## Background

A purchasing group of electricity network companies repairs wooden cable drums in its depots. The drum flanges lie flat on the floor or in stacks. Today two people with a sling lift each one and stand it upright for assembly. The group will tender for a hand-guided, air-powered load manipulator with a rigid arm on a portable base, so that one person can do the work. The contract calls for 150 machines a year.

## Goals

- Carry 200 kg in the gripper.
- Place a flange with its centre up to 3.5 m from the machine's main axis.
- Pick a flange from the floor or a stack, and set it down flat at any height up to 1.4 m.
- Lift at 0.5 m/s, and turn a flange from flat to upright at 20 degrees a second.
- Last 800,000 lifts.
- Sell for at most 45,000 euros.

## Constraints

- Flanges are up to 2.2 m across. All are 80 mm thick at the middle, with a 125 mm centre hole to DIN 46391. Nothing can pass beneath them.
- The depots' floors may not be drilled. The base stands within 1.5 x 1.5 m, with a factor of at least 1.3 against tipping.
- A fork truck moves the machine: its forks are 150 x 50 mm, 650 mm between centres, and it may carry 4 t.
- Clear height is 4.7 m, and the roof carries no load.
- Air comes at 0.7 to 0.8 MPa. There is no electricity at the workplace.
- Lost air, a burst hose or a lost load must not let the flange fall or the arm fly up.
- The maker is a steel fabricator with a small machine shop. No machine there takes a large welded frame, and the lathe turns nothing longer than 550 mm.

---

## What 200 kg at 3.5 m asks

The gripper holds the flange 440 mm outside the tool's swivel axis. I put that axis 3,500 mm out with the arm level: 1,680 of bars, 170 of head and 1,650 of forearm. The flange's centre is then at 3,940 mm, or 4,110 mm when upright.

The load alone gives 200 x 9.81 x 4.11 = 8.1 kNm. Arm and tool bring it to about 15 kNm at the column, an estimate. The nearest line of feet is only 594 mm from the axis, so tipping governs the base and the payload.

## Choosing the arm, its balance and its grip

| Question | Chosen | Rejected, and why |
|---|---|---|
| Vertical guide | Two parallel bars, 300 mm apart | Carriage on a mast: 15 kNm on a 0.5 m carriage gives 30 kN on its rollers, along 2 m of track that the shop can't machine |
| Arm's own weight | 340 kg of discs behind the shoulder, plus air | Air alone: the discs add 340 x (0.594 + 0.7) = 440 kg·m against tipping. The slab would need 740 kg more |
| Turning | Three vertical joints, pushed by hand | Air motors: the joints don't work against gravity, and the price has no room for them |
| Grip | Jaws that spread inside the hole | Hooks under the flange: on a floor there is no room for them |

The base is a solid slab, 1,300 x 1,250 x 152 mm and about 1,920 kg. Outriggers would leave the 1.5 m square. Eight jack screws, two at each corner, level it.

## Balancing the lift with air

Two cylinders of 180 mm bore with 36 mm rods pull the upper bar's tail down, 310 mm behind the shoulder. Their rods work in tension. As the arm swings from -34 to +31 degrees their lever shrinks with the load's: 309 mm level, 255 and 270 mm at the ends. That follows the cosine within about 2%, so one pressure balances the whole lift.

The bars keep the head upright, so the load's lever about the shoulder is 1.68 m wherever the forearm points. A limiter at 0.45 MPa stalls the lift at about 235 kg. The base tips at an estimated 380: 200 + (21.2 - 15) kNm / (9.81 x 3.52 m).

## Force on each axis

| Axis | Needed | Given, or carried by |
|---|---|---|
| Lift | 200 x 9.81 x 1.68 = 3.3 kNm, plus 2.95 for the empty arm | 48,858 mm² x 0.45 MPa x 0.309 m = 6.8 kNm |
| Column | 15 kNm bending | Taper rollers 200 mm apart, 75 kN each; the 194 x 10 tube sees 59 MPa |
| Elbow | About 8 kNm bending | Taper rollers 196 mm apart, 41 kN each |
| Swivel | About 1.5 kNm bending | Taper rollers 121 mm apart, 12 kN each |
| Tilt | 200 x 9.81 x 0.323 = 634 Nm upright, plus the gripper | 125 mm bore at 0.7 MPa on a 112 mm lever: 950 Nm |
| Grip | 1.96 kN of weight | 100 mm bore: 5.5 kN on a 10 degree cone, about 18 kN on the wood after friction |

Only 0.55 kNm is left for the seals' friction and to speed up a full load; the operator's hand adds the rest. Four like calipers park the arm, but valves hold the load.

## Holding wood by its hole

The cone drives three jaws. Each has a toothed shoe, 50 x 60 mm, which presses the wood at about 18,000 / 3 / 3,000 = 2 MPa. The mandrel ends 71 mm below the flange's top face, 9 mm short of the floor. Three fixed fingers lead it in and carry the upright flange.

The tool's 70 x 70 x 5 post steps aside in two mitres. A 9.5 mm plate in the one under the swivel keeps the walls from flattening under repeated load.

## Making it without a large mill

At 150 a year no press dies or casting moulds pay. The price ceiling settles the rest: stock hollow section, laser-cut plate, and one caliper design for all four brakes, whose discs and sector share one plate thickness.

| Pieces | Material | Process |
|---|---|---|
| Slab, fork pockets | S235 | Flame-cut, tapped; sawn |
| Column, turret, bars, head, forearm, tool post | S355 | Sawn and cut, then welded on jigs |
| Main housing, hubs | S355 | Turned; hub seats honed after welding |
| Spindles | 42CrMo4 | Turned from heat-treated bar |
| Pivot pins, except the links' | Hardened shaft steel | Faced and tapped |
| Counterweights | S235 | Slices of bright bar |
| Barrels; caps, pistons | S355; aluminium 6061-T6 | Sawn and honed; turned |
| Jaws, shoes, cone | 42CrMo4, hardened | Laser-cut and ground; milled; turned |
| Cabinet, valve box | DC01 | Laser-cut, folded |
| Fork covers | ABS | Vacuum-formed |

Pin holes in the uprights are bored before welding, with 0.2 mm of play, and a mandrel lines them up on the jig. Levelling bars then shift the lower pin to set the elbow upright. The 575 mm barrels are too long for the lathe, so their lead-ins are milled standing up.

Bearings, seals, valves, and the tilt, grip and brake cylinders are bought.

## Air lines, and what happens when one fails

The turret's post is a 12 litre reservoir. From the cabinet a sleeved bundle follows the upper bar, drops through the hollow elbow spindle and runs under the forearm. Four passages in the tool swivel carry air on.

- Lost supply: at 0.55 MPa a guard shuts the air into the cylinders.
- Burst hose: a valve on each cylinder shuts at 1,000 l/min. Lowering at 0.5 m/s takes about 690.
- Lost load: above 0.55 m/s a dump valve vents the cylinder, and a buffer ends the travel. By estimate the arm still peaks at 1.1 m/s and rises up to 0.55 m; the buyer has yet to be asked whether that counts as flying up.
- Lost grip or tilt line: check valves in the cylinders' ports keep the flange where it is.

Gripping and releasing each need both hands.

## Assembly and service

Column on slab, then the fork pockets over its foot. The turret goes down with its bearings already set. Bars, head and links follow, then cylinders, counterweights, forearm, tool, and last the cabinet and hoses. For service, a padlocked valve vents the lines behind the reservoir, and the balance cylinders are let down by hand at the dump valves.

## Check against the brief

| Target | Verdict |
|---|---|
| 200 kg | Lift torque not shown yet: 6.8 kNm is only 9% over the 6.25 needed, before seal friction and with the arm's share estimated. Both have to be measured, and the limiter reset if tipping allows; structure to be load-tested |
| 3.5 m reach | Met: 3,700 mm at the top of the lift, 3,940 level |
| Floor to 1.4 m | Floor met, with 279 mm of travel to spare below it; 1.4 m to be tested: 1,526 mm under the flange at the top of the lift; the mandrel needs 1,471 mm to rise out of a flange set down at 1.4 m, and the empty arm's sag comes off the 55 mm between |
| 0.5 m/s; 20 degrees/s | To be tested |
| 800,000 lifts | To be tested, first at the post's mitre under the swivel. A full load swings that by 1,193 Nm / 24.2 cm³ = 49 MPa, all that EN 1993-1-9 gives fillet welds there (class 36) at this life; turning swings the column's end welds by 59 or more. Stronger welds or thicker walls have to be worked out first |
| 45,000 euros | Not costed, and to be priced before release; hand-turned joints, stock sections and the common caliper serve it |
| Flange and hole | Met: with its shoes closed, the mandrel is 122 mm across |
| Base size | Met: 1,300 x 1,250 mm, not bolted down |
| Tipping factor 1.3 | About 1.4 by estimate, 3,630 kg x 9.81 x 0.594 m = 21.2 kNm against 15; to be tested |
| Forks; 4 t | Pockets met, 168 x 68 mm inside and 650 mm between centres; about 3.43 t, to be weighed |
| 4.7 m height | Met: 4.16 m |
| Air only | Met: no electrics, and the forces above take 0.7 MPa at most |
| Failures | To be tested |

Trade-offs, and what three of them still need:

- The elbow's buffers end its swing at 115 degrees to either side; at 150 a flat flange would meet the column. However the tool is turned, the flange's rim lies at most 440 + 1,100 = 1,540 mm from the swivel axis. At the top of the lift, where a flange comes closest, that axis stays 1,752 mm from the column's, which leaves 1,752 - 1,540 - 97 = 115 mm to the tube. A loaded forearm at 0.5 m/s presses a buffer in by about 2 x 40 J / 8.5 kN = 9 mm, which lets it swing nearly 4 degrees further and leaves only about 25 mm. A flange half turned up can still hit the machine there: at 20 degrees its rim reaches 1,588 mm from the swivel axis, level with the column's brake disc, and 1,752 - 1,588 - 250 = -86 mm; further up the cabinet is in its way. The operator must turn the flange with the forearm swung out, and nothing interlocks the two. The buffers have to end the swing sooner, at an angle still to be worked out. The arm parks less compactly for it: level, the swivel axis stands 1,888 mm out, where 150 degrees would bring it in to 926.
- The supply hose rises from the floor, so the column turns only part of a circle. Only the hose ends that turn, and it could tear off and whip. A safe end to the turn is missed: the column needs stops that act first. Their angle, from the hose's slack, and their strength, against a loaded arm pushed by hand, have to be worked out.
- The handle's reach is welded for the 2.2 m flange.
- At the top of the lift the handle's lower end is 1.73 m above the floor, and the stop button about 1.9 m. The lift's upper stop is set at 31 degrees for their sake: at 35 both would be 0.1 m higher, and a still lower stop would use up the 55 mm left for the arm's sag. A short operator's reach to the stop and release buttons has to be tried, and any out of reach doubled lower down: with the flange on the floor the stop button is only 0.37 m up, too low to be moved.

The model that follows has no stops on the column yet, its elbow folds too far for a flange half turned up, and the welds of its post and column have no margin for 800,000 lifts. All three hold up its release.

design.py (build123d, millimetres) builds the pieces and their assembly, and ends with product, the parts list, where each made piece names the folder of its shop programs. Its other words: bodies: what moves as one, the first standing still; joins: how the copies of a body hold; joints: a tree, each at 0 in the pose drawn; stops: copies that meet at the end of a range; loops: pins that close a linkage; followers: pushed along until they touch; springs: their two ends; cables: drawn only; order: each copy with the way it comes from, and how far; show: about six seconds of the product at work; carries: the load of its use; yearly: how many are made in a year; spec: the ratings, loads, sizes and flows of such a product; drives: what moves each axis; tools: tool points with their payload. Part 1 of 6:

FILE: design.py
"""Air-balanced column manipulator on a portable base, with a tilting mandrel for cable-drum flanges."""

import math
from functools import cache

from build123d import *


# ---- Stock plate
T2, T5, T6, T8, T10, T13 = 1.9, 4.76, 6.35, 7.94, 9.53, 12.7
T16, T19, T25, T32, T38, T152 = 15.88, 19.05, 25.4, 31.75, 38.1, 152.4
FOLD_R = 2  # inside radius of all folded sheet
FIXTURE_HOLE = 6.6  # plates wider than the vise are screwed down to be bored
WELD_GAP = 0.4  # on the diameter, where a round piece is welded into a cut hole
JIG_PLAY = 0.2  # on the diameter, in pin holes that are bored first and then welded in line on a jig

# ---- Threads: ISO 261 coarse, and ISO 228 air ports by their major diameter
G18, G38, G12 = 9.73, 16.66, 20.96
PITCH = {5: 0.8, 6: 1, 8: 1.25, 10: 1.5, 12: 1.75, 14: 2, 16: 2, 18: 2.5, 20: 2.5, 24: 3, G18: 0.907, G38: 1.337, G12: 1.814}
CORE = {5: 4.2, 6: 5, 8: 6.8, 10: 8.5, 12: 10.2, 14: 12, 16: 14, 20: 17.5, 24: 21, G18: 8.8, G38: 15.5, G12: 19}
CLEAR = {5: 5.5, 6: 6.6, 8: 9, 10: 11, 12: 13.5, 16: 17.5, 18: 20, 20: 22, 24: 25}
FLATS = {6: 10, 8: 13, 10: 16, 12: 18, 16: 24, 18: 27, 20: 30, 24: 36}
TAPPING_PILOT = 3.3  # for ST4.2 in sheet
SPOT_DEPTH, POST_SPOT, CAP_SPOT, SWIVEL_SPOT = 1.2, 30, 28, 16  # flat seats for the fittings' sealing rings, ISO 1179
LEAD_IN = 0.8  # chamfer at the mouth of a bored pin hole

SHOULDER_Z, BAR_L, BAR_SPACING, HEAD_REACH, FOREARM_L = 3245, 1680, 300, 170, 1650
SLEW, LIFT, ELBOW, SWIVEL = 60, 3, -55, 11
LIFT_MIN, LIFT_MAX, ELBOW_MAX, TILT_MAX = -34, 31, 115, 90  # the elbow stops before a flat panel can reach the column
LOWER_Z = SHOULDER_Z - BAR_SPACING

# ---- Portable base
BASE_L, BASE_W, BASE_CORNER, BASE_TOP = 1300, 1250, 100, 160
FOOT_H, FOOT_SOLE_D, FOOT_SOLE_T, FOOT_THREAD_L, FOOT_TAP_L = BASE_TOP - T152, 50, 6, 55, 72  # jack screws through the slab, with 15 of travel
FOOT_KEY, FOOT_KEY_DEPTH, FOOT_KEY_PILOT, JAM_SCREW_L = 12, 14, 12.3, 25  # a hexagon key turns each from above, and a flush set screw locks it
FOOT_TOP = BASE_TOP - JAM_SCREW_L
FOOT_CORNERS = [(515, 594), (615, 490)]  # two at each corner, so that the base bears out to its edge
POCKET_W, POCKET_H, POCKET_WALL, POCKET_L, POCKET_X = 180, 80, 6, 1230, 325
PAD_L, PAD_W, PAD_H, PAD_BOLT_X = 296, 80, 50, 127
PAD_Y = (POCKET_L - PAD_W) / 2
COUPLING_AT = (140, -10)

# ---- Column
FOOT_PLATE, FOOT_PLATE_BOLTS = 800, 700
COLUMN_D, COLUMN_WALL, COLUMN_Z = 194, 10, BASE_TOP + T25
GUSSET_R, GUSSET_H, GUSSET_TOP_R, GUSSET_EYE = 310, 305, 142, (122, 280)
FLANGE_Z, FLANGE_D, FLANGE_PCD, FLANGE_BOLTS, COLUMN_FLANGE_T, HOUSING_FLANGE_T = 1850, 290, 250, 12, 26, 32
FLANGE_BORE = 171  # room for the weld to shrink the bore
COLUMN_L = FLANGE_Z - COLUMN_FLANGE_T - COLUMN_Z

# ---- Bearings and seals as bore, outside, width
MAIN_UPPER, MAIN_LOWER, ELBOW_BEARING, SWIVEL_BEARING = (100, 150, 32), (90, 140, 32), (70, 110, 25), (50, 80, 20)
SWIVEL_LOWER = (55, 80, 17)  # wide enough for the swivel's O-rings to pass through it
PIVOT_BEARING, LINK_BEARING, NEEDLE, CYLINDER_BEARING = (35, 72, 28), (20, 42, 12), (35, 42, 16), (35, 47, 17)
MAIN_WAIST, ELBOW_WAIST, SWIVEL_RELIEF, CAGE_ROOM = 131, 100, 73.5, 4.5  # shoulders that clear the taper rollers' cages
MAIN_UPPER_SEAL, MAIN_LOWER_SEAL, ELBOW_SEAL, SWIVEL_SEAL = (120, 150, 12), (110, 140, 10), (90, 110, 10), (62, 80, 7)
MAIN_NUT, ELBOW_NUT, SWIVEL_NUT = (90, 120, 16), (70, 92, 12), (50, 70, 11)
SEAL_ROOM, SEAL_RING_H = 12, 14
LINK_SEAT, PIVOT_SEAT, NEEDLE_SEAT = LINK_BEARING[1] - 0.02, PIVOT_BEARING[1] - 0.04, NEEDLE[1] - 0.05  # outer rings are pressed in: N7, P7, R6
CYLINDER_SEAT = CYLINDER_BEARING[1] - 0.04  # P7
MAIN_UPPER_SEAT, MAIN_LOWER_SEAT, ELBOW_CUP_SEAT, SWIVEL_SEAT = (bearing[1] - 0.05 for bearing in (MAIN_UPPER, MAIN_LOWER, ELBOW_BEARING, SWIVEL_BEARING))
RUNNING = 0.05  # off a pin that turns in its eye

# ---- Column swivel, heights from the floor
HOUSING_D, HOUSING_BOTTOM, HOUSING_TOP, SPIGOT_D = 184, 1725, 1969, 170
MAIN_COVER_D, MAIN_COVER_H, MAIN_COVER_FLOOR, MAIN_COVER_PCD = 196, 42, 14, 168
MAIN_LOWER_Z = HOUSING_BOTTOM + SEAL_ROOM
SPINDLE_FLANGE_T, SPINDLE_PCD, SPINDLE_PILOT, SPINDLE_BORE = 24, 148, 50, 25

# ---- Brakes: four like floating calipers on plate of one thickness
COLUMN_DISC_D, ELBOW_DISC_D, TOOL_DISC_D, SECTOR_D, DISC_T = 500, 250, 236, 308, T10
PAD_INSET, BRAKE_PAD_D, BRAKE_PAD_T, PEG_HOLES = 18, 32, 6, 12
CALIPER_W, CALIPER_H, CALIPER_NOSE, CALIPER_FOOT, CALIPER_THROAT, CALIPER_BACK = 80, 60, -22, -38, 22, 58
ANVIL_Z, RAM_Z, ANVIL_W, ANVIL_FILLET = 12, -12, 60, 8
CARRIER_X, CARRIER_L, CARRIER_T, CARRIER_PLAY, CALIPER_FLOAT = 34, 60, 20, 1, 4
GUIDE_D, GUIDE_X, GUIDE_Y, GUIDE_FIT = 12, 45, 25, 12.1  # dowels ISO 2338 on which the caliper slides
CALIPER_SPRING_D, CALIPER_SPRING_WIRE, CALIPER_SPRING_FREE, CALIPER_SPRING_SEAT = 10, 1.2, 26, 14
CARRIER_W, CARRIER_BACK, CALIPER_SCREWS = CALIPER_W + 2 * CARRIER_PLAY, CARRIER_X + CARRIER_L, [(58, 0), (82, 0)]
BRACKET_T, BRACKET_HOLE, BRACKET_EDGE, M8_WASHER_T, M10_WASHER_T = T19, 12, 20, 1.6, 2  # the holes' play centres the caliper on its disc
BRAKE_CYLINDER, BRAKE_CYLINDER_H, BRAKE_CYLINDER_BOLTS, BRAKE_ROD = 77, 59, 56.5, 16  # ISO 21287, bore 63, stroke 10
RAM_BUSH = (BRAKE_ROD + 0.1, 22, CALIPER_H / 2 + RAM_Z)  # takes the moving pad's drag off the cylinder
RAM_BUSH_SEAT = RAM_BUSH[1] - 0.04
PAD_GAP, ANVIL_GAP = -RAM_Z - BRAKE_PAD_T - DISC_T / 2, ANVIL_Z - BRAKE_PAD_T - DISC_T / 2
PEG_R, PEG_D, PEG_H, PEG_HEAD_D, PEG_HEAD_T, PEG_BUFFER_D = 108, 20, 24, 28, 3, 30

# ---- Turret: the arm points to -x, the cabinet to -y
TURRET_Z, TURRET_FRONT, TURRET_REAR, TURRET_W = 2048, -115, 275, 300
POST_Z, BRIDGE_Z, BRIDGE_L, BRIDGE_W = TURRET_Z + T38, 2598, 210, 500
POST_TURN, POST_PORTS = 45, [(90, 2545, G38), (180, 2545, G38), (90, 2110, G12), (90, 2330, G38)]  # bearing, height and thread of inlet, outlet, inspection port and safety valve
DRAIN_AT, DRAIN_D, DRAIN_WAY_D = (-55, 19), 9, 12  # in the reservoir's floor, between two of the spindle's screws
FORK_Z, FORK_Y, FORK_W, FORK_KNEE, FORK_R = BRIDGE_Z + T32, 175, 176, 2900, 56
LEVEL_Z, LEVEL_TIP, LEVEL_BLOCK, LEVEL_BLOCK_X, LEVEL_SCREW_Y = 2835, 15, (20, 40, 26), 32, 13
COVER_DEPTH, COVER_WALL, COVER_DRAFT, COVER_EDGE, COVER_GAP = 44, 2.7, 3, 7, 0.5  # a 4 mm sheet thins to that wall
COVER_POSTS = [(0, 2690), (-48, 3050), (48, 3050)]
HANGER_Y = 205
INLET_Z, INLET_ROD, INLET_BOSS = 3527, 16, 30
INLET_LAND, INLET_LAND_H = 60, 40  # the rod is welded along an upright flat on the fork's front edge
INLET_ROOT = (-INLET_LAND - INLET_ROD / 2, FORK_Y + T25 / 2, SHOULDER_Z - INLET_LAND_H)
INLET_LEGS, INLET_BEND = (INLET_Z - INLET_ROOT[2], math.hypot(*INLET_ROOT[:2]) - INLET_BOSS / 2), 1.5 * INLET_ROD
BOOSTER_AT, BOOSTER_SCREWS, FILTER_AT, FILTER_SCREWS = (-50, 2456), [(-85, 66), (-15, 66)], (-25, 2375), [(-34, 0), (34, 0)]

# ---- Cabinet
CABINET_W, CABINET_H, CABINET_DEPTH, CABINET_Z, DOOR_DEPTH = 345, 470, 113, 2293, 22
CABINET_SCREWS = [(x, z) for x in (-75, 75) for z in (-130, 140)]
CABINET_GLANDS = [(-140, 50), (-30, 35), (30, 35), (92, 35), (132, 35)]  # across, and out from the back
CABINET_KNOBS, CABINET_VENT = [(-70, 70), (0, 70)], (-205, 55)
GLAND_HOLE, BUNDLE_GLAND_HOLE = 25, 36
HINGE_Z, HINGE_LEAF, HINGE_T, HINGE_SCREW, LOCK_X, LOCK_D, LOCK_CAM_Z = 140, 20, 7, 11, 145, 19, 30
VALVE_SEAT, VALVE_SCREW_X, VALVE_PORT_Y, PORT_L = 29.5, 20, (12, 27), 12  # valves
BLOCK_X, BLOCK_START, BLOCK_GAP, BLOCK_BORE_Z = 112, -180, 6, 15  # the G1/2 valves stand in one row, plugged together by sleeves
BLOCK_WIDTHS = {"shut-off": 56, "line": 44, "relay": 80, "lowering": 44, "holding": 44}
SLEEVE_BORE, SLEEVE_SEAT, SLEEVE_SEAT_L, BLOCK_INLET_Y = 13, 18, 8, -14
CABINET_VALVES = {**{name: (BLOCK_X, BLOCK_START + sum([*BLOCK_WIDTHS.values()][:k]) + k * BLOCK_GAP + width / 2) for k, (name, width) in enumerate(BLOCK_WIDTHS.items())},
                  "regulator": (-52, 20), "shuttle": (-52, -45), "limiter": (48, -45), "brake": (-52, 90), "counter": (-52, -95),
                  "ramp": (-118, -45), "guard": (48, 80), "landing": (48, 20)}

# ---- Parallelogram
BAR_W, UPPER_H, LOWER_H, BAR_WALL, BAR_SHORT = 177.8, 127, 101.6, 6.35, 26
HUB_D, HUB_BORE, PIN_D, PIN_FIT, SPACER_T, WASHER_D, WASHER_T = 90, 60, 35, 35.05, 3, 50, 6
SPACER_SEAT = 3  # each spacer lies so deep in its hub, which holds it while the arm is hung
LINK_X, LINK_Y, LINK_R, LINK_W, LINK_PIN_D = -570, 127, 35, 90, 24
LINK_SHOULDER_D, LINK_SHOULDER_T = 37, 2
LINK_PIN_HOLE = 61 / 64 * 25.4
SMALL_PIN_D, SMALL_WASHER_T = 20, 6.5
TAIL_PIN = (310, -5)  # here the cylinders' lever shrinks as the load's does, so the balance holds over the whole lift
TAIL_LUG_X, TAIL_LUG_Z, TAIL_LUG_W = -180, 52, 44
TAIL_TOP, TAIL_BOLT_Y = [(-45, 158), (200, 178), (735, 100)], BAR_W / 2 + T19 + 18
WEIGHT_D, WEIGHT_AT, WEIGHT_SQUARE, WEIGHT_TURN, WEIGHTS_INSIDE, WEIGHTS_OUTSIDE, WEIGHT_ROD_L = 150, (700, -50), 165, 38, 7, 9, 750
WEIGHT_T, WEIGHT_SHIM_T = 25, 2.66  # the shim is picked to fill the welded gap between the tail plates
BAR_VENT = (-1590, -38)
BUNDLE_D, CLIP_RISE, CLIP_FOOT = 24, 16, 26
BAR_CLIPS, BAR_HOSE_Y, FOREARM_CLIPS = (-310, -620, -900, -1180), -76, (-220, -540, -900, -1190)

# ---- Lift stop
STOP_X, STOP_Y, STOP_PIVOT, STOP_BLOCK, STOP_EYE_L, STOP_ROD_L = -235, 140, (-190, 2598), (50, 80, 50), 85, 580
STOP_PLAY, TRUNNION_L, TRUNNION_SEAT, SHOULDER_THREAD_L = 0.5, 25, 8, 18  # shoulder screws ISO 7379, 16 with M12
STOP_BUFFER, M24_WASHER_T = (23.6, 50, 32), 4  # polyurethane; a quarter of its height stops the arm from 0.5 m/s
RISE_BUFFER, RISE_WASHER = (23.6, 63, 63), (25, 72, 5)  # 19 of its height take 240 J, the most that is left when a load is lost near the top

# ---- Balance cylinders
CYLINDER_Y, CYLINDER_PIVOT = (BAR_W + T19) / 2, (225, 2150)
BORE, BARREL_D, ROD_D, CLAMP_PLATE, TIE_SQUARE = 180, 190, 36, 194, 160
CYLINDER_FOOT, CYLINDER_TOP, CAP_RIM, CAP_SPIGOT, CAP_RING_Z = 70, 730, 30, 14, 7
CLEVIS_T, CLEVIS_W, CLEVIS_ROOT, CLEVIS_FILLET, CLEVIS_L = 60, 70, 64, 10, 124
CLEVIS_GAP = CLEVIS_T - 2 * T19
WEAR_BAND_D = BORE - 3.1
ROD_GROUND = ROD_D - 0.08  # before its chrome; it then runs 0.06 free in the pressed bush
ROD_L, PISTON_H, ROD_BUSH, ROD_SEAL, ROD_WIPER = 505, 40, (36.06, 42, 25), (ROD_GROUND, 46, 8), (ROD_GROUND, 45, 7)
GLAND_BORE, GLAND_D, GLAND_L, GLAND_SEAT, GLAND_SEAT_L, ROD_SEAL_ROOM = ROD_D + 0.4, 52, 16, 62, 5, 8.3  # the gland closes the seal's groove, and holds the wiper
BARREL_MOUTH, BARREL_LEAD_IN, CAP_WAY_D = 182.6, 4.5, 15  # a 16 degree ramp, wider than the O-rings and the piston's lip
CAP_DOWEL_D, CAP_DOWEL_L, CAP_DOWELS = 6, 20, [(-50, -50), (50, 50)]  # centre each cap on its plate
ROD_SEAT_DEPTH, PISTON_RING, PISTON_RING_SEAT = 6, (21, 2.5), (26.4, 2)
BARREL_Z = CYLINDER_FOOT + T13 + CAP_RIM
BARREL_L, TIE_ROD_L = CYLINDER_TOP - T13 - CAP_RIM - BARREL_Z, CYLINDER_TOP - CYLINDER_FOOT + 30

# ---- Head, from its lower pin
CHEEK_Y, CHEEK_R, CHEEK_FRONT, CHEEK_BOTTOM, CHEEK_BROW = 115, 50, -256, -67, 128
SHELF_REAR, SHELF_Z, ROOF_L = -62, (CHEEK_BOTTOM, 15), 245
ELBOW_HOUSING_D, ELBOW_BOTTOM, ELBOW_TOP, ELBOW_DISC_PCD = 140, -140, 105, 125
ELBOW_SPINDLE_BORE, ELBOW_SEAT, ELBOW_SEAT_L, SLEEVE_D = 34, 72, 122, 90
ELBOW_STOP_R, ELBOW_BUFFER_D, ELBOW_BUFFER_L, ELBOW_BUFFER_STUD = 146, 40, 32, 12  # each takes 40 J, the loaded forearm at 0.5 m/s, with 8.5 kN
STRIKER_W, STRIKER_FOOT, STRIKER_TOP = 40, 86, CHEEK_BOTTOM - 5
ELBOW_BUFFER_Z, STOP_LUG_ROOT, STOP_LUG_T = 15, 80, 28  # the buffers sit low on their lug, clear of the shelf above and the caliper below

# ---- Forearm, heights from the head's lower pin
FOREARM_Z, FOREARM_SIDE, FOREARM_WALL, FOREARM_REAR, FOREARM_FRONT = -240, 110, 6, 55, -1235
NECK_D, NECK_WALL, NECK_R, NECK_START, NECK_BOTTOM = 88.9, 8, 230, -1070, -610
NECK_LEGS = (FOREARM_Z - NECK_BOTTOM, FOREARM_L + NECK_START)
SLEEVE_TOP, SLEEVE_BOTTOM = ELBOW_BOTTOM + SEAL_ROOM, FOREARM_Z - FOREARM_SIDE / 2 - 8

# ---- Tool swivel, heights from its top face
SWIVEL_FLANGE_D, SWIVEL_PCD, SWIVEL_D, SWIVEL_L, TOOL_DISC_PCD = 148, 124, 110, 170, 95
SWIVEL_UPPER_Z, SWIVEL_LOWER_Z, SWIVEL_FLANGE_T = -42, -162, 22
UNDERCUT_D, UNDERCUT_W, UNDERCUT_RAMP = 51.1, 5, 1.5  # the O-rings pass the ports without touching their edges
RING_Z = [-134 + 15 * k for k in range(5)]
AIR_Z = [(a + b) / 2 for a, b in zip(RING_Z, RING_Z[1:])]
PASSAGE_PCD, SWIVEL_HEAD_D, SWIVEL_HEAD_TOP, SWIVEL_HEAD_Z, TOOL_PCD = 22, 120, -188, -216, 102
OUTLET_Z, TOOL_BRAKE_ANGLE = -199, -25
SPINDLE_TURN, PASSAGE_ANGLES = TOOL_BRAKE_ANGLE + 45, [90 * k for k in range(4)]
PASSAGE_PLUG, PASSAGE_LEVELS = 12, (2, 0, 3, 1)  # the two lowest cross holes, where the bending is greatest, lie near its neutral axis
SUPPLY_TUBE, BRAKE_TUBE, SIGNAL_TUBE, SUPPLY_LEVEL = 8, 6, 4, 3  # the tool's supply takes the top passage
GROOVE_W, GROOVE_R, RING_ROOT, AIR_ROOT = 4, 1.5, 45.2, 47  # the grooves' corners are round, against fatigue

# ---- Tool, heights from the swivel's top face; the handle points to +x
TOOL_TUBE, TOOL_WALL, TOOL_FLANGE, STEP_Z, LEG_X, LEG_Z, LEG_FLANGE, LEG_BOLTS = 70, 5, 120, -414, -220, -948, 150, 110
KNEE_PLATE_L, POST_VENT = 100, 14
KNEE_GAP = T10 / 2 / math.cos(math.radians(45))
BOX_W, BOX_H, BOX_DEPTH, BOX_AT, LID_DEPTH, BOX_STANDOFF = 290, 330, 110, (-67, -377), 24, 40
BOX_SCREWS, BOX_INLET, BOX_OUTLETS, BOX_OUTLET_DEPTH = (-170, -40), (-170, -258), (-178, -124, -60), 36
BOX_BACK_SCREWS = [(-40, 122), (40, 122)]
BOX_VALVES = {"grip": (-140, -345), "tilt": (-20, -345), "anti-release": (-140, -460), "threshold": (5, -460), "unload": (-67, -460), "selector": (-100, -408), "brake": (5, -408)}
TILT_PIVOT, TILT_ANCHOR, TILT_Y, TILT_LEVER, TILT_LEVER_ANGLE = (-285, -1299), (62, -824), 68, 160, 19
TILT_TOP, TILT_BOTTOM, TILT_BACK_TOP, TILT_BACK_BOTTOM, TILT_BROW = -780, -1352, 192, 35, -25
TILT_SHOULDER = LEG_Z - T13 - T16
TILT_COVER_SCREWS = [(20, -1005), (-70, -1180), (125, -808), (-185, -1330)]
TILT_HUB_D, EAR_Y, TILT_PORTS, TILT_PORT_R, ROOF_GLAND_X = 56, 40, (46, 402), 68, 140

# ---- Handle
OUTRIGGER, STUB_X, OUTRIGGER_Z, OUTRIGGER_END, SLIDER, SLIDER_START = 40, 10, -642, 320, 30, 200
HANDLE_X, HANDLE_TOP, HANDLE_BOTTOM, BOW_D, BOW_Y, BOW_R = 680, -665, -1430, 25, 190, 50
BRACE, BRACE_X, BRACE_ANGLE = 30, 240, 45
RAIL, RAIL_WALL, RAIL_X, RAIL_Y, RAIL_L, BUTTON_Y = 40, 4, 575, 192, 625, 23
BUTTON_Z = [-265, -200, -135, -40, 40, 135, 200, 265]
CONTROL_Z, CONTROL_W, CONTROL_H, CONTROL_Y = -1290, 180, 70, 55  # low on the spine: the load's regulator, and the stop button
HANDLE_BUNDLE_Y, HANDLE_TIES = (-85, -58), [(15, -660, 35), (200, -605, -5), (365, -720, -60)]  # x, z and slope of the bundles at each tie
OUTRIGGER_WALL, HANDLE_WALL, BOW_WALL = 4, 2, 2.5
HANDLE_Z, BOW_H, BOW_REACH = (HANDLE_TOP + HANDLE_BOTTOM) / 2, HANDLE_TOP - HANDLE_BOTTOM, BOW_Y - OUTRIGGER / 2

# ---- Gripper, from the middle of the panel's top face
GRIP_PIVOT, SPIDER_TOP, SPIDER_R, SPIDER_LOBE, SPIDER_WAIST = (155, 283), 188, 205, 58, 105
ARM_W, ARM_H, ARM_WALL, ARM_START, ARM_END, LEG_T, LEG_BOTTOM = 60, 100, 4, 80, 330, 40, 40
U_BOLT_R, U_BOLT_SPAN, LEG_PLATE_START, LEG_PLATE_W = (235, 305), ARM_W + 9, 215, 96
TILT_STOP, TILT_STOP_X = (60, 20, 25), 39
ARM_TOP = SPIDER_TOP - T13
ARM_BOTTOM = ARM_TOP - ARM_H
DECK_Z = ARM_BOTTOM - T13
SKIRT_Z, SKIRT_SCREWS = (34, SPIDER_TOP), (45, 125)
GRIP_BORE, GRIP_CYLINDER, GRIP_CYLINDER_H, GRIP_CYLINDER_BOLTS, GRIP_ROD, GRIP_ROD_OUT = 100, 116, 107, 89, 20, 10  # ISO 21287, stroke 40
GRIP_STROKE = 17  # until the shoes meet the hole; the rest of the stroke drives their teeth in, and takes holes up to 132
GRIP_PORT_END, PORT_NOTCH_W, PORT_NOTCH_R = 10.5, 56, 86  # its two G1/8 ports lie in a side face, and the spider's top is notched for their fittings
CONE_TOP, CONE_SCREW_L, CONE_R, CONE_ANGLE, CONE_BORE = 44, 80, 18, 10, 20  # the cone floats 2 each way on its shoulder screw
CONE_BOTTOM, GRIP_ROD_Z = CONE_TOP - CONE_SCREW_L + 0.3, ARM_BOTTOM - GRIP_ROD_OUT - GRIP_STROKE
MANDREL_END = -71  # short of the panel's underside, so that it picks from a floor or a stack
PILOT_R, PILOT_SCREWS, PILOT_SHOULDER = (45, 60, 101), (75, 92), 30
JAW_SLIDE, JAW_TAIL, JAW_FACE, JAW_GUIDES, JAW_SPRING_Z, JAW_SPRING_SEAT = (42, 61.8), 255, 57, (100, 185), 20, 5
JAW_SPRING_D, JAW_SPRING_WIRE, JAW_SPRING_FREE, JAW_SLOT = 14, 1.8, 74, 20.5
JAW_TRAVEL = GRIP_STROKE * math.tan(math.radians(CONE_ANGLE))
SHOE_W, SHOE_H, SHOE_BACK, SHOE_BOTTOM, SHOE_SCREWS, SHOE_SCREW_SEAT = 50, 60, 46, -64, (15, 45), 52
TOOTH_PITCH, TOOTH_DEPTH, TOOTH_ANGLE = 6, 1.25, 76
FEELER_AT, FEELER_L, FEELER_STROKE = (145, 46), 42, 6
PANEL_D, PANEL_RING_D, PANEL_RING_T, PANEL_T, PANEL_HOLE = 2200, 1200, 35, 80, 125  # the hole is that of DIN 46391

UP, DOWN, FRONT, REAR, NEAR, FAR = (Vector(v) for v in ((0, 0, 1), (0, 0, -1), (-1, 0, 0), (1, 0, 0), (0, -1, 0), (0, 1, 0)))
ON_FLOOR = (Align.CENTER, Align.CENTER, Align.MIN)
HANGING = (Align.CENTER, Align.CENTER, Align.MAX)


# ======== Worked-out places

def polar(r, angle, z=0):
    return Vector(r * math.cos(math.radians(angle)), r * math.sin(math.radians(angle)), z)


def bolt_circle(count, d, z=0, start=0):
    return [polar(d / 2, start + 360 * k / count, z) for k in range(count)]


def square(a, b, z=0):
    return [Vector(i * a / 2, j * b / 2, z) for i in (-1, 1) for j in (-1, 1)]


def level(points, z):
    return [Vector(x, y, z) for x, y in points]


def on_bar(point, pivot_z, lift):
    """Where a point of a bar lies in the turret's side view, at that lift."""
    return Vector(point).rotate(Axis.Z, -lift) + Vector(0, pivot_z)


def slope(a, b):
    """Angle from a to b in a side view."""
    d = Vector(b) - Vector(a)
    return math.degrees(math.atan2(d.Y, d.X))


def span(a, b):
    return (Vector(b) - Vector(a)).length


def cylinder_length(lift):
    return span(CYLINDER_PIVOT, on_bar(TAIL_PIN, SHOULDER_Z, lift))


def stop_length(lift):
    return span(STOP_PIVOT, on_bar((STOP_X, 0), LOWER_Z, lift))


def lever_tip(tilt):
    return Vector(TILT_PIVOT) + polar(TILT_LEVER, TILT_LEVER_ANGLE - tilt)


def lever_arm(pivot, anchor, tip):
    """Of a cylinder from anchor to tip, about the pivot."""
    return abs((Vector(tip) - Vector(pivot)).cross((Vector(tip) - Vector(anchor)).normalized()).Z)


def pad_radius(disc_d):
    return disc_d / 2 - PAD_INSET


WEIGHT_RODS = [Vector(WEIGHT_AT) + p for p in bolt_circle(4, WEIGHT_SQUARE * math.sqrt(2), start=WEIGHT_TURN + 45)]
ROOF_ANGLE = slope((CHEEK_FRONT, CHEEK_BROW), (0, BAR_SPACING)) + math.degrees(math.asin(CHEEK_R / span((CHEEK_FRONT, CHEEK_BROW), (0, BAR_SPACING))))
LOBE_TIP, WAIST = Vector(SPIDER_R, SPIDER_LOBE), polar(SPIDER_WAIST, 60)
SKIRT_BEND = 2 * (slope(WAIST, LOBE_TIP) + 30)
FORK_PIN_L, HEAD_PIN_L, TILT_PIN_L = 2 * (FORK_Y + T25 + T19), 2 * (CHEEK_Y + T16), 2 * (TILT_Y + T8)
FORK_HUB_L, HEAD_HUB_L, TILT_HUB_L, LEVER_PIN_L = 2 * (FORK_Y - SPACER_T), 2 * (CHEEK_Y - SPACER_T), 2 * TILT_Y - 1, 2 * (EAR_Y + T13)
FEET = [p for x, y in FOOT_CORNERS for p in square(2 * x, 2 * y)]
PAD_BOLTS = [p + Vector(x, 0) for p in square(2 * POCKET_X, 2 * PAD_Y) for x in (-PAD_BOLT_X, PAD_BOLT_X)]
U_BOLT_ENDS = [(r, side * U_BOLT_SPAN / 2) for r in U_BOLT_R for side in (-1, 1)]


# ======== Sketches and features that many pieces share

def around(*rounds):
    """A sketch drawn anticlockwise round circles (x, y, r): r = 0 is a sharp corner, r < 0 a hollow."""
    rounds = [(Vector(x, y), r) for x, y, r in rounds]
    normals = [slope(a, b) - math.degrees(math.acos((ra - rb) / span(a, b))) for (a, ra), (b, rb) in zip(rounds, rounds[1:] + rounds[:1])]
    with BuildSketch() as sketch:
        with BuildLine():
            for k, (centre, r) in enumerate(rounds):
                last, (following, rf) = normals[k - 1], rounds[(k + 1) % len(rounds)]
                turn = (normals[k] - last) % 360 if r > 0 else -((last - normals[k]) % 360)
                if r:
                    ThreePointArc(*[centre + polar(r, last + turn * f) for f in (0, 0.5, 1)])
                Line(centre + polar(r, normals[k]), following + polar(rf, normals[k]))
        make_face()
    return sketch.sketch


def outline(*corners):
    """A sketch through corners (x, y), anticlockwise; (x, y, r) rounds that corner."""
    points, rounds = [Vector(c[0], c[1]) for c in corners], []
    for k, corner in enumerate(corners):
        a, b = (points[k] - points[k - 1]).normalized(), (points[(k + 1) % len(points)] - points[k]).normalized()
        r = math.copysign(corner[2], a.cross(b).Z) if len(corner) > 2 else 0
        centre = points[k] + UP.cross(a + b) * (r / (1 + a.dot(b)))
        rounds.append((centre.X, centre.Y, r))
    return around(*rounds)


def half_section(*corners):
    """Half of a turned piece through corners (diameter, z); (diameter, z, c) chamfers that corner."""
    points, path = [Vector(c[0] / 2, c[1]) for c in corners], []
    for k, corner in enumerate(corners):
        beside = (points[k - 1], points[(k + 1) % len(points)])
        path += [points[k] + (p - points[k]).normalized() * corner[2] for p in beside] if len(corner) > 2 else [points[k]]
    with BuildSketch(Plane.XZ) as sketch:
        Polygon(*path, align=None)
    return sketch.sketch


def ring_section(bore, outside, height, edge=0):
    c = (edge,) if edge else ()
    return half_section((bore, 0), (outside, 0, *c), (outside, height, *c), (bore, height))


def rectangle(a, b, r=0):
    return outline(*[(i * a / 2, j * b / 2, r) for i, j in ((-1, -1), (1, -1), (1, 1), (-1, 1))])


def box_section(a, b, wall):
    """A cold-formed hollow section, EN 10219."""
    with BuildSketch() as sketch:
        RectangleRounded(a, b, 2 * wall)
        RectangleRounded(a - 2 * wall, b - 2 * wall, wall, mode=Mode.SUBTRACT)
    return sketch.sketch


def annulus(bore, outside):
    with BuildSketch() as sketch:
        Circle(outside / 2)
        Circle(bore / 2, mode=Mode.SUBTRACT)
    return sketch.sketch


def at(point, way=UP, x_dir=None):
    """A place whose z axis points that way."""
    return Plane(Vector(point), x_dir or (REAR if abs(way.X) < 0.9 else FAR).cross(way).cross(-way), way).location


def hole(spots, d, depth, way=DOWN, point=False):
    """Holes from the spots along way; with point, they end in the drill's cone."""
    tip = d / 2 / math.tan(math.radians(59)) if point else 0
    with Locations(*[at(spot, -way) for spot in spots]):
        add(Solid.revolve(half_section((0, 0), (d, 0), (d, -depth), (0, -depth - tip)).face(), 360, Axis.Z), mode=Mode.SUBTRACT)


def tapped(spots, m, depth, way=DOWN):
    """Blind threads, drilled three pitches deeper."""
    hole(spots, m, depth, way)
    hole(spots, CORE[m], depth + round(3 * PITCH[m]), way, point=True)


def pin_hole(spots, d, depth, way=DOWN):
    """Bored through, with a lead-in at the mouth."""
    with Locations(*[at(spot, -way) for spot in spots]):
        add(Solid.revolve(half_section((0, 0), (d + 2 * LEAD_IN, 0), (d, -LEAD_IN), (d, -depth), (0, -depth)).face(), 360, Axis.Z), mode=Mode.SUBTRACT)


def mitre(z, angle, keep):
    """Saws the piece being built through z, the cut rising with x by that angle."""
    split(bisect_by=Plane((0, 0, z), FAR, UP.rotate(Axis.Y, -angle)), keep=keep)


def folded_pan(length, width, depth):
    """Sheet with four sides folded up; the corners close to a hairline above their reliefs."""
    root = FOLD_R + T2
    with BuildPart() as part:
        for turn, a, b in ((0, length, width), (90, width, length)):
            channel = outline((-a / 2, 0, root), (a / 2, 0, root), (a / 2, depth), (a / 2 - T2, depth), (a / 2 - T2, T2, FOLD_R),
                              (T2 - a / 2, T2, FOLD_R), (T2 - a / 2, depth), (-a / 2, depth))
            extrude(Rot(0, 0, turn) * Rot(90, 0, 0) * channel, b / 2 - root, both=True)
            with Locations(*[Rot(0, 0, turn + side) * Pos((a - T2) / 2, 0, root + T2) for side in (0, 180)]):
                Box(T2, b - 2 * T2 - 0.6, depth - root - T2, align=ON_FLOOR)
    return part.part


# ======== Base and column

def make_ballast_slab():
    with BuildPart() as part:
        Box(BASE_L, BASE_W, T152, align=ON_FLOOR)
        chamfer(part.edges().filter_by(Axis.Z), BASE_CORNER)
        tapped(square(FOOT_PLATE_BOLTS, FOOT_PLATE_BOLTS, T152), 20, 36)
        tapped([p + UP * T152 for p in PAD_BOLTS], 16, 31)
        hole([p + UP * T152 for p in FEET], 24, FOOT_TAP_L)
        hole(FEET, CLEAR[24], T152 - FOOT_TAP_L, UP)
    return part.part


def foot_blank():
    with BuildPart() as part:
        revolve(half_section((0, 0), (FOOT_SOLE_D, 0, 1), (FOOT_SOLE_D, FOOT_SOLE_T, 1), (24, FOOT_SOLE_T), (24, FOOT_TOP, 2), (0, FOOT_TOP)), Axis.Z)
    return part.part


def make_levelling_foot():
    with BuildPart() as part:
        add(foot_blank())
        hole([(0, 0, FOOT_TOP)], FOOT_KEY_PILOT, FOOT_KEY_DEPTH + 5, point=True)
        key_socket(FOOT_KEY, FOOT_TOP, FOOT_KEY_DEPTH)
    return part.part


def make_pocket_pad():
    with BuildPart() as part:
        Box(PAD_L, PAD_W, PAD_H, align=ON_FLOOR)
        hole([(x, 0, PAD_H) for x in (-PAD_BOLT_X, PAD_BOLT_X)], CLEAR[16], PAD_H)
    return part.part


def make_fork_pocket():
    with BuildPart() as part:
        extrude(box_section(POCKET_W, POCKET_H, POCKET_WALL), POCKET_L / 2, both=True)
    return part.part


def make_pocket_end():
    with BuildPart() as part:
        extrude(rectangle(POCKET_W + 16, POCKET_H + 16, 8), T8, UP)
    return part.part


def make_foot_plate():
    with BuildPart() as part:
        extrude(rectangle(FOOT_PLATE, FOOT_PLATE, 10), T25, UP)
        hole(square(FOOT_PLATE_BOLTS, FOOT_PLATE_BOLTS, T25), 25, T25)
        hole([(0, 0, T25)], 120, T25)  # drains the column
        hole(level([COUPLING_AT], T25), 12, T25)
    return part.part


def make_column_tube():
    with BuildPart() as part:
        extrude(annulus(COLUMN_D - 2 * COLUMN_WALL, COLUMN_D), COLUMN_L)
    return part.part


def make_gusset():
    r = COLUMN_D / 2
    with BuildPart() as part:
        extrude(outline((r + 12, 0), (GUSSET_R, 0), (GUSSET_R, 15), (GUSSET_TOP_R, GUSSET_H, 15), (r, GUSSET_H), (r, 12)), T13, UP)
        hole(level([GUSSET_EYE], T13), 16, T13)
    return part.part


def make_column_flange():
    t = COLUMN_FLANGE_T
    with BuildPart() as part:
        revolve(half_section((FLANGE_BORE, 0, 1), (FLANGE_D, 0, 1), (FLANGE_D, t, 1), (FLANGE_BORE, t, 2)), Axis.Z)
        hole(bolt_circle(FLANGE_BOLTS, FLANGE_PCD, t, 15), CLEAR[18], t)
    return part.part


# ======== Column swivel

def make_main_housing():
    bottom, top, t = HOUSING_BOTTOM - FLANGE_Z, HOUSING_TOP - FLANGE_Z, HOUSING_FLANGE_T
    upper, lower, waist = top - MAIN_UPPER[2], bottom + SEAL_ROOM + MAIN_LOWER[2], MAIN_WAIST  # seats
    with BuildPart() as part:
        revolve(half_section((MAIN_LOWER_SEAT, bottom, 1), (SPIGOT_D, bottom, 2), (SPIGOT_D, 0), (FLANGE_D, 0, 1), (FLANGE_D, t, 1), (HOUSING_D, t, 4),
                             (HOUSING_D, top, 1), (MAIN_UPPER_SEAT, top, 1), (MAIN_UPPER_SEAT, upper), (waist, upper), (waist, lower), (MAIN_LOWER_SEAT, lower)), Axis.Z)
        hole(bolt_circle(FLANGE_BOLTS, FLANGE_PCD, t, 15), CLEAR[18], t)
        tapped(bolt_circle(6, MAIN_COVER_PCD, top), 8, 20)
    return part.part


def make_main_spindle():
    """From the turret plate's underside down."""
    t, neck, upper, lower = SPINDLE_FLANGE_T, MAIN_UPPER_SEAL[0], MAIN_UPPER[0], MAIN_LOWER[0]
    shoulder, seat, nut = HOUSING_TOP - TURRET_Z, MAIN_LOWER_Z - TURRET_Z, MAIN_LOWER_Z - SEAL_RING_H - TURRET_Z
    end = nut - MAIN_NUT[2] - 4
    with BuildPart() as part:
        revolve(half_section((SPINDLE_BORE, end), (lower, end, 1.5), (lower, nut), (lower - 3, nut), (lower - 3, nut + 5), (lower, nut + 5), (lower, seat + 40),
                             (upper - 2, seat + 70), (upper - 2, shoulder - 38), (upper, shoulder - 35), (upper, shoulder), (neck, shoulder, 1), (neck, -t, 1),
                             (HOUSING_D, -t, 1), (HOUSING_D, 0, 1), (SPINDLE_PILOT - 0.04, 0), (SPINDLE_PILOT - 0.04, 6, 1), (SPINDLE_BORE, 6)), Axis.Z)
        hole(bolt_circle(12, SPINDLE_PCD), CLEAR[16], t)
    return part.part


def make_main_cover():
    seal, h = MAIN_UPPER_SEAL[1], MAIN_COVER_H
    with BuildPart() as part:
        revolve(half_section((seal, 0, 1), (MAIN_COVER_D, 0, 1), (MAIN_COVER_D, h, 1), (HOUSING_D + 1, h), (HOUSING_D + 1, MAIN_COVER_FLOOR), (seal, MAIN_COVER_FLOOR, 1)), Axis.Z)
        hole(bolt_circle(6, MAIN_COVER_PCD, MAIN_COVER_FLOOR), CLEAR[8], MAIN_COVER_FLOOR)
    return part.part


def seal_ring(bearing, seal):
    """Passes the locknut's preload to the inner ring, and is the lip seal's track."""
    with BuildPart() as part:
        revolve(ring_section(bearing[0] + 0.1, seal[0], SEAL_RING_H, 1), Axis.Z)
    return part.part


def make_main_seal_ring():
    return seal_ring(MAIN_LOWER, MAIN_LOWER_SEAL)


# ======== Brakes

def brake_disc(d, bore, screws, m, peg_pcd=0):
    with BuildPart() as part:
        extrude(annulus(bore, d), DISC_T)
        hole(screws, CLEAR[m], DISC_T, UP)
        if peg_pcd:
            hole(bolt_circle(PEG_HOLES, peg_pcd), CLEAR[10], DISC_T, UP)
    return part.part


def make_column_disc():
    return brake_disc(COLUMN_DISC_D, 138, bolt_circle(6, MAIN_COVER_PCD), 8, 400)


def make_elbow_disc():
    return brake_disc(ELBOW_DISC_D, SLEEVE_D + 6, bolt_circle(6, ELBOW_DISC_PCD), 6, 2 * PEG_R)


def make_tool_disc():
    return brake_disc(TOOL_DISC_D, SWIVEL_SEAL[0] + 6, bolt_circle(6, TOOL_DISC_PCD), 6)


GUIDES = [(GUIDE_X, y) for y in (-GUIDE_Y, GUIDE_Y)]
CALIPER_SPRING_L = CALIPER_SPRING_SEAT + CALIPER_FLOAT


def make_caliper_body():
    """The origin is the middle of the disc between the pads; +x points away from the disc's axis. Two ears at its back straddle the carrier."""
    h, notch, ear = CALIPER_H / 2, CARRIER_X - CARRIER_PLAY, CARRIER_T / 2
    with BuildPart() as part:
        jaws = outline((CALIPER_FOOT, -h), (CALIPER_BACK, -h), (CALIPER_BACK, -ear), (notch, -ear), (notch, ear + CALIPER_FLOAT), (CALIPER_BACK, ear + CALIPER_FLOAT),
                       (CALIPER_BACK, h), (CALIPER_NOSE, h), (CALIPER_NOSE, ANVIL_Z), (CALIPER_THROAT, ANVIL_Z), (CALIPER_THROAT, RAM_Z), (CALIPER_FOOT, RAM_Z))
        extrude(Plane.XZ * jaws, CALIPER_W / 2, both=True)
        for side in (-1, 1):  # the anvil is narrowed to clear the elbow's peg
            with Locations((CALIPER_THROAT - CALIPER_W / 2, side * (ANVIL_W + CALIPER_W) / 2, ANVIL_Z)):
                add(extrude(rectangle(CALIPER_W, CALIPER_W, ANVIL_FILLET), h, UP, mode=Mode.PRIVATE), mode=Mode.SUBTRACT)
        hole([(0, 0, h)], 10, h - ANVIL_Z)
        hole([(0, 0, -h)], RAM_BUSH_SEAT, h + RAM_Z, UP)
        hole(level(GUIDES, h), GUIDE_FIT, CALIPER_H)
        corners = square(BRAKE_CYLINDER_BOLTS, BRAKE_CYLINDER_BOLTS, -h)
        hole(corners[:2], 6, h + RAM_Z, UP)
        tapped(corners[2:], 6, 14, UP)
    return part.part


def make_caliper_carrier():
    """Screwed to the bracket by either end, it holds the caliper's two guide pins and its return spring."""
    top = CARRIER_T / 2
    with BuildPart() as part:
        with Locations((CARRIER_X + CARRIER_L / 2, 0)):
            Box(CARRIER_L, CARRIER_W, CARRIER_T)
        hole(level(GUIDES, top), GUIDE_D, CARRIER_T)
        hole([(GUIDE_X, 0, top)], CALIPER_SPRING_D + 0.5, CALIPER_SPRING_SEAT)
        for way in (FAR, NEAR):
            tapped([Vector(x, 0, z) - way * CARRIER_W / 2 for x, z in CALIPER_SCREWS], 10, 18, way)
    return part.part


def make_caliper_spring():
    with BuildPart() as part:
        extrude(annulus(CALIPER_SPRING_D - 2 * CALIPER_SPRING_WIRE, CALIPER_SPRING_D), CALIPER_SPRING_L)
    return part.part


def caliper_bracket(*corners):
    """Drawn in the caliper's x and z, from the seat for the carrier's two screws to the piece that carries it."""
    with BuildPart() as part:
        extrude(outline(*corners), BRACKET_T, UP)
        hole(level(CALIPER_SCREWS, BRACKET_T), BRACKET_HOLE, BRACKET_T)
    return part.part


BRACKET_SEAT = [(CARRIER_BACK + 3, BRACKET_EDGE, 8), (CALIPER_THROAT + 4, BRACKET_EDGE, 6)]


def make_column_bracket():
    """Hangs under the rear end of the turret plate."""
    edge, under = TURRET_REAR - pad_radius(COLUMN_DISC_D), TURRET_Z - HOUSING_TOP - DISC_T / 2
    return caliper_bracket((CALIPER_THROAT + 4, -BRACKET_EDGE, 6), (CARRIER_BACK + 3, -BRACKET_EDGE, 8), (CARRIER_BACK + 3, BRACKET_EDGE, 20),
                           (edge - 5, under), (-30, under), (CALIPER_THROAT + 4, 20, 10))


def make_elbow_bracket():
    edge = FOREARM_REAR + T10 - pad_radius(ELBOW_DISC_D)
    return caliper_bracket(*BRACKET_SEAT, (CALIPER_THROAT + 4, -24, 10), (10, -48, 10), (edge, -48), (edge, -135), (10, -135, 20), (CARRIER_BACK + 3, -30, 20))


def make_tool_bracket():
    edge, under = 24 - pad_radius(TOOL_DISC_D), SWIVEL_HEAD_Z - T13 + SWIVEL_L + DISC_T / 2
    return caliper_bracket(*BRACKET_SEAT, (CALIPER_THROAT + 4, -20, 10), (-25, under, 10), (edge, under), (edge, under - 30), (0, under - 30, 20), (CARRIER_BACK + 3, -BRACKET_EDGE, 20))


def make_lift_bracket():
    bridge = LOWER_Z - pad_radius(SECTOR_D) - FORK_Z
    return caliper_bracket((CALIPER_THROAT + 4, 30, 6), (CALIPER_THROAT + 4, -30, 6), (bridge, -50), (bridge, 50))


def make_stop_peg():
    """The steel core of the elbow's red peg, a last stop 40 degrees past the buffers: it keeps the forearm from swinging round and wringing its hoses."""
    top = PEG_H + PEG_HEAD_T
    with BuildPart() as part:
        revolve(half_section((0, 0), (PEG_D, 0, 0.5), (PEG_D, PEG_H), (PEG_HEAD_D, PEG_H), (PEG_HEAD_D, top, 1), (0, top)), Axis.Z)
        hole([(0, 0, 0)], 10, top, UP)
    return part.part


# ======== Turret

DRAIN_PORT = Vector(TURRET_FRONT, DRAIN_AT[1], T38 / 2)


def make_turret_plate():
    """It is the reservoir's floor too: the condensate runs down through it to the tap in its front edge."""
    w = TURRET_W / 2
    with BuildPart() as part:
        extrude(outline((TURRET_FRONT, -w, 60), (TURRET_REAR, -w, 15), (TURRET_REAR, w, 15), (TURRET_FRONT, w, 60)), T38, UP)
        hole([(0, 0, 0)], SPINDLE_PILOT, 8, UP)  # the spindle's register
        tapped(bolt_circle(12, SPINDLE_PCD), 16, 24, UP)
        hole(square(130, TURRET_W - 70, T38), FIXTURE_HOLE, T38)
        hole(level([DRAIN_AT], T38), DRAIN_D, T38 / 2, point=True)
        hole([DRAIN_PORT], CAP_SPOT, SPOT_DEPTH, REAR)
        tapped([DRAIN_PORT], G38, 16, REAR)
        hole([DRAIN_PORT], DRAIN_WAY_D, DRAIN_AT[0] - TURRET_FRONT + DRAIN_D / 2, REAR, point=True)
    return part.part

def make_reservoir_post():
    """Welded airtight between turret plate and bridge, it holds 12 litres. It is proved with water at 1.5 MPa, then lined with epoxy through its ports."""
    with BuildPart() as part:
        extrude(annulus(COLUMN_D - 2 * COLUMN_WALL, COLUMN_D), BRIDGE_Z - POST_Z)
        for angle, z, port_d in POST_PORTS:
            for d, depth in ((POST_SPOT, SPOT_DEPTH), (port_d, 2 * COLUMN_WALL)):
                hole([polar(COLUMN_D / 2, angle, z - POST_Z)], d, depth, -polar(1, angle))
    return part.part


def make_bridge():
    with BuildPart() as part:
        extrude(rectangle(BRIDGE_L, BRIDGE_W, 12), T32, UP)
    return part.part


def fork_outline(inset=0):
    """Side view of an upright and its cover, from the shoulder pin."""
    w, foot, knee = FORK_W / 2, FORK_Z - SHOULDER_Z, FORK_KNEE - SHOULDER_Z
    return around((12 - w, foot + 12, 12 - inset), (w - 12, foot + 12, 12 - inset), (w - 60, knee, 60 - inset), (0, 0, FORK_R - inset), (60 - w, knee, 60 - inset))


def make_upright():
    with BuildPart() as part:
        extrude(fork_outline(), T25, UP)
        Box(INLET_LAND, 2 * INLET_LAND_H, T25, align=(Align.MAX, Align.MAX, Align.MIN))
        pin_hole([(0, 0, T25)], PIN_D + JIG_PLAY, T25)
        hole([(0, -BAR_SPACING, T25)], PIN_D + 7, T25)  # room to level the lower pin
    return part.part


def make_levelling_bar():
    """Hangs on the shoulder pin and carries the lower pin."""
    tip = LEVEL_Z - SHOULDER_Z
    with BuildPart() as part:
        extrude(around((0, 0, 31), (0, -BAR_SPACING, 31), (-LEVEL_TIP, tip + 30, 0), (-LEVEL_TIP, tip - 20, 0), (LEVEL_TIP, tip - 20, 0), (LEVEL_TIP, tip + 30, 0), (0, -BAR_SPACING, 31)), T19, UP)
        pin_hole([(0, 0, T19), (0, -BAR_SPACING, T19)], PIN_FIT, T19)
    return part.part


def make_levelling_block():
    with BuildPart() as part:
        Box(*LEVEL_BLOCK, align=ON_FLOOR)
        hole([(LEVEL_BLOCK[0] / 2, 0, LEVEL_SCREW_Y)], 12, LEVEL_BLOCK[0], FRONT)
    return part.part


def make_cover_post():
    top = COVER_GAP + COVER_DEPTH - COVER_WALL
    with BuildPart() as part:
        Cylinder(8, top, align=ON_FLOOR)
        tapped([(0, 0, top)], 6, 12)
    return part.part


def fork_cover_body(inset):
    with BuildPart() as part:
        extrude(fork_outline(inset), COVER_DEPTH - inset, UP, taper=COVER_DRAFT)
        fillet(part.edges().group_by(Axis.Z)[-1], COVER_EDGE - inset)
    return part.part


def make_fork_cover():
    with BuildPart() as part:
        add(fork_cover_body(0))
        add(fork_cover_body(COVER_WALL), mode=Mode.SUBTRACT)
        hole([(x, z - SHOULDER_Z, COVER_DEPTH) for x, z in COVER_POSTS], 8, COVER_WALL + 1)
    return part.part


def make_cylinder_lug():
    foot = POST_Z - CYLINDER_PIVOT[1]
    with BuildPart() as part:
        extrude(around((-85, foot, 0), (42, foot, 0), (0, 0, 42)), T19, UP)
        pin_hole([(0, 0, T19)], PIN_D + JIG_PLAY, T19)
    return part.part


def make_cabinet_hanger():
    with BuildPart() as part:
        extrude(outline((-95, -155, 10), (95, -155, 10), (95, BRIDGE_Z - CABINET_Z), (-95, BRIDGE_Z - CABINET_Z)), T10, UP)
        hole(level(CABINET_SCREWS, T10), 8, T10)
    return part.part


def make_service_hanger():
    screws = [Vector(s) + Vector(-x, z) for (x, z), own in ((BOOSTER_AT, BOOSTER_SCREWS), (FILTER_AT, FILTER_SCREWS)) for s in own]
    with BuildPart() as part:
        extrude(outline((-75, -245, 10), (75, -245, 10), (90, 0), (-90, 0)), T10, UP)
        hole([(s.X, s.Y - BRIDGE_Z, T10) for s in screws], 8, T10)
    return part.part


def make_inlet_arm():
    rise, reach = INLET_LEGS
    with BuildPart() as part:
        with BuildLine(Plane.XZ):
            FilletPolyline((0, 0), (0, rise), (reach, rise), radius=INLET_BEND)
        with BuildSketch():
            Circle(INLET_ROD / 2)
        sweep()
    return part.part


def make_inlet_boss():
    with BuildPart() as part:
        Cylinder(INLET_BOSS / 2, INLET_BOSS)
        hole([(0, 0, INLET_BOSS / 2)], G38, INLET_BOSS)
    return part.part


def make_stop_cheek():
    edge, top = -BRIDGE_L / 2 - STOP_PIVOT[0], FORK_Z - STOP_PIVOT[1]
    with BuildPart() as part:
        extrude(around((0, 0, 28), (edge + 50, -28, 0), (edge + 50, 0, 0), (edge, 0, 0), (edge, top, 0)), T16, UP)
        hole([(0, 0, T16)], 16.4, T16)
    return part.part


def make_stop_block():
    a, b, h = STOP_BLOCK
    with BuildPart() as part:
        Box(a, b, h)
        hole([(0, 0, h / 2)], CLEAR[24], h)
        hole([(0, -b / 2, 0)], 12, b, FAR)
        for way in (NEAR, FAR):
            hole([-way * b / 2], 16, TRUNNION_SEAT, way)
    return part.part


def make_stop_eye():
    with BuildPart() as part:
        extrude(around((0, 0, 32), (-20, -STOP_EYE_L, 0), (20, -STOP_EYE_L, 0)), T38, UP)
        pin_hole([(0, 0, T38)], PIN_D + 0.1, T38)
        tapped([(0, -STOP_EYE_L, T38 / 2)], 24, 40, FAR)
    return part.part


def make_stop_stub():
    shoulder = STOP_Y - T38 / 2 - STOP_PLAY - BAR_W / 2 - T10
    end = shoulder + T38 + 2 * STOP_PLAY
    with BuildPart() as part:
        revolve(half_section((0, 0), (WASHER_D, 0, 1), (WASHER_D, shoulder, 1), (PIN_D, shoulder), (PIN_D, end, 1), (0, end)), Axis.Z)
        tapped([(0, 0, end)], 16, 28)
    return part.part


# ======== Cabinet: z runs out from its back, y upward

def valve_screws(spots, z):
    return [Vector(x + side * VALVE_SCREW_X, y, z) for x, y in spots for side in (-1, 1)]


SHUT_OFF_KNOB = Vector(BLOCK_X, -CABINET_H / 2, T2 + T6 + BLOCK_BORE_Z)
VENT_SPOT = Vector(-CABINET_W / 2, *CABINET_VENT)


def make_cabinet():
    with BuildPart() as part:
        add(folded_pan(CABINET_W, CABINET_H, CABINET_DEPTH))
        hole(level(CABINET_SCREWS, T2), CLEAR[8], T2)
        for k, (x, z) in enumerate(CABINET_GLANDS):
            hole([(x, CABINET_H / 2, z)], GLAND_HOLE if k else BUNDLE_GLAND_HOLE, T2, NEAR)
        hole([(x, -CABINET_H / 2, z) for x, z in CABINET_KNOBS], 16.5, T2, FAR)
        hole([SHUT_OFF_KNOB], 13, T2, FAR)
        hole([VENT_SPOT], 12.5, T2, REAR)
        hole([(-CABINET_W / 2, y, CABINET_DEPTH - HINGE_SCREW) for y in (-HINGE_Z, HINGE_Z)], TAPPING_PILOT, T2, REAR)
        with Locations((CABINET_W / 2, 0, CABINET_DEPTH + DOOR_DEPTH - LOCK_CAM_Z - 1.5)):
            Box(3 * T2, 44, 4, mode=Mode.SUBTRACT)  # takes the lock's cam
    return part.part


def make_cabinet_door():
    with BuildPart() as part:
        add(folded_pan(CABINET_W, CABINET_H, DOOR_DEPTH))
        hole([(LOCK_X, 0, T2)], LOCK_D + 0.2, T2)
        hole([(-CABINET_W / 2, y, DOOR_DEPTH - HINGE_SCREW) for y in (-HINGE_Z, HINGE_Z)], TAPPING_PILOT, T2, REAR)
    return part.part


def make_cabinet_valve_plate():
    with BuildPart() as part:
        extrude(rectangle(CABINET_W - 45, CABINET_H - 100, 10), T6, UP)
        hole(level(CABINET_SCREWS, T6), CLEAR[8], T6)
        hole(valve_screws(CABINET_VALVES.values(), T6), 5, T6)
    return part.part


# ======== Parallelogram

def bar_tube(height):
    """Along x from its pivot, coped at both ends for the hubs."""
    with BuildPart() as part:
        extrude(Plane.YZ.offset(-BAR_SHORT) * box_section(BAR_W, height, BAR_WALL), BAR_L - 2 * BAR_SHORT, FRONT)
        hole([(x, -BAR_W / 2, 0) for x in (0, -BAR_L)], HUB_D, BAR_W, FAR)
        hole([(LINK_X, -BAR_W / 2, 0)], LINK_PIN_HOLE, BAR_W, FAR)
    return part.part


def make_upper_bar():
    with BuildPart() as part:
        add(bar_tube(UPPER_H))
        hole([(x, BAR_HOSE_Y + CLIP_FOOT, -UPPER_H / 2) for x in BAR_CLIPS], 6, BAR_WALL, UP)
        hole([(BAR_VENT[0], -BAR_W / 2, BAR_VENT[1])], 10, BAR_WALL, FAR)  # vents the box while it is welded
    return part.part


def make_lower_bar():
    return bar_tube(LOWER_H)


def hub(length):
    """A bearing seat at each end, honed to size after welding."""
    end, floor = length / 2, length / 2 - SPACER_SEAT - PIVOT_BEARING[2]
    with BuildPart() as part:
        revolve(half_section((PIVOT_SEAT, -end, 0.8), (HUB_D, -end, 1), (HUB_D, end, 1), (PIVOT_SEAT, end, 0.8),
                             (PIVOT_SEAT, floor), (HUB_BORE, floor), (HUB_BORE, -floor), (PIVOT_SEAT, -floor)), Axis.Z)
    return part.part


def make_fork_hub():
    return hub(FORK_HUB_L)


def make_head_hub():
    return hub(HEAD_HUB_L)


def pin(d, length, m, depth):
    with BuildPart() as part:
        revolve(half_section((0, -length / 2), (d, -length / 2, 1), (d, length / 2, 1), (0, length / 2)), Axis.Z)
        if length < 3 * depth:
            hole([(0, 0, length / 2)], m, length)
        else:
            for way in (UP, DOWN):
                tapped([-way * length / 2], m, depth, way)
    return part.part


def make_fork_pin():
    return pin(PIN_D, FORK_PIN_L, 16, 28)


def make_head_pin():
    return pin(PIN_D, HEAD_PIN_L, 16, 28)


def make_cylinder_pin():
    return pin(PIN_D - RUNNING, CLEVIS_T, 16, 28)


def make_pin_washer():
    with BuildPart() as part:
        revolve(ring_section(17, WASHER_D, WASHER_T, 1), Axis.Z)
    return part.part


def make_pivot_spacer():
    """Its step bears on the inner ring, and its rim lies in the hub's mouth. Faced to the measured fork before the arm is hung."""
    rim, top = PIVOT_BEARING[1] - 0.5, SPACER_SEAT + SPACER_T
    with BuildPart() as part:
        revolve(half_section((PIN_D + 0.3, 0), (46, 0), (46, 1), (rim, 1, 0.3), (rim, top, 1.5), (PIN_D + 0.3, top, 0.5)), Axis.Z)
    return part.part


def make_small_washer():
    """Its step bears on the inner ring only."""
    with BuildPart() as part:
        revolve(half_section((10.5, 0), (26, 0, 0.3), (26, 2.5), (40, 2.5), (40, SMALL_WASHER_T, 1), (10.5, SMALL_WASHER_T)), Axis.Z)
    return part.part
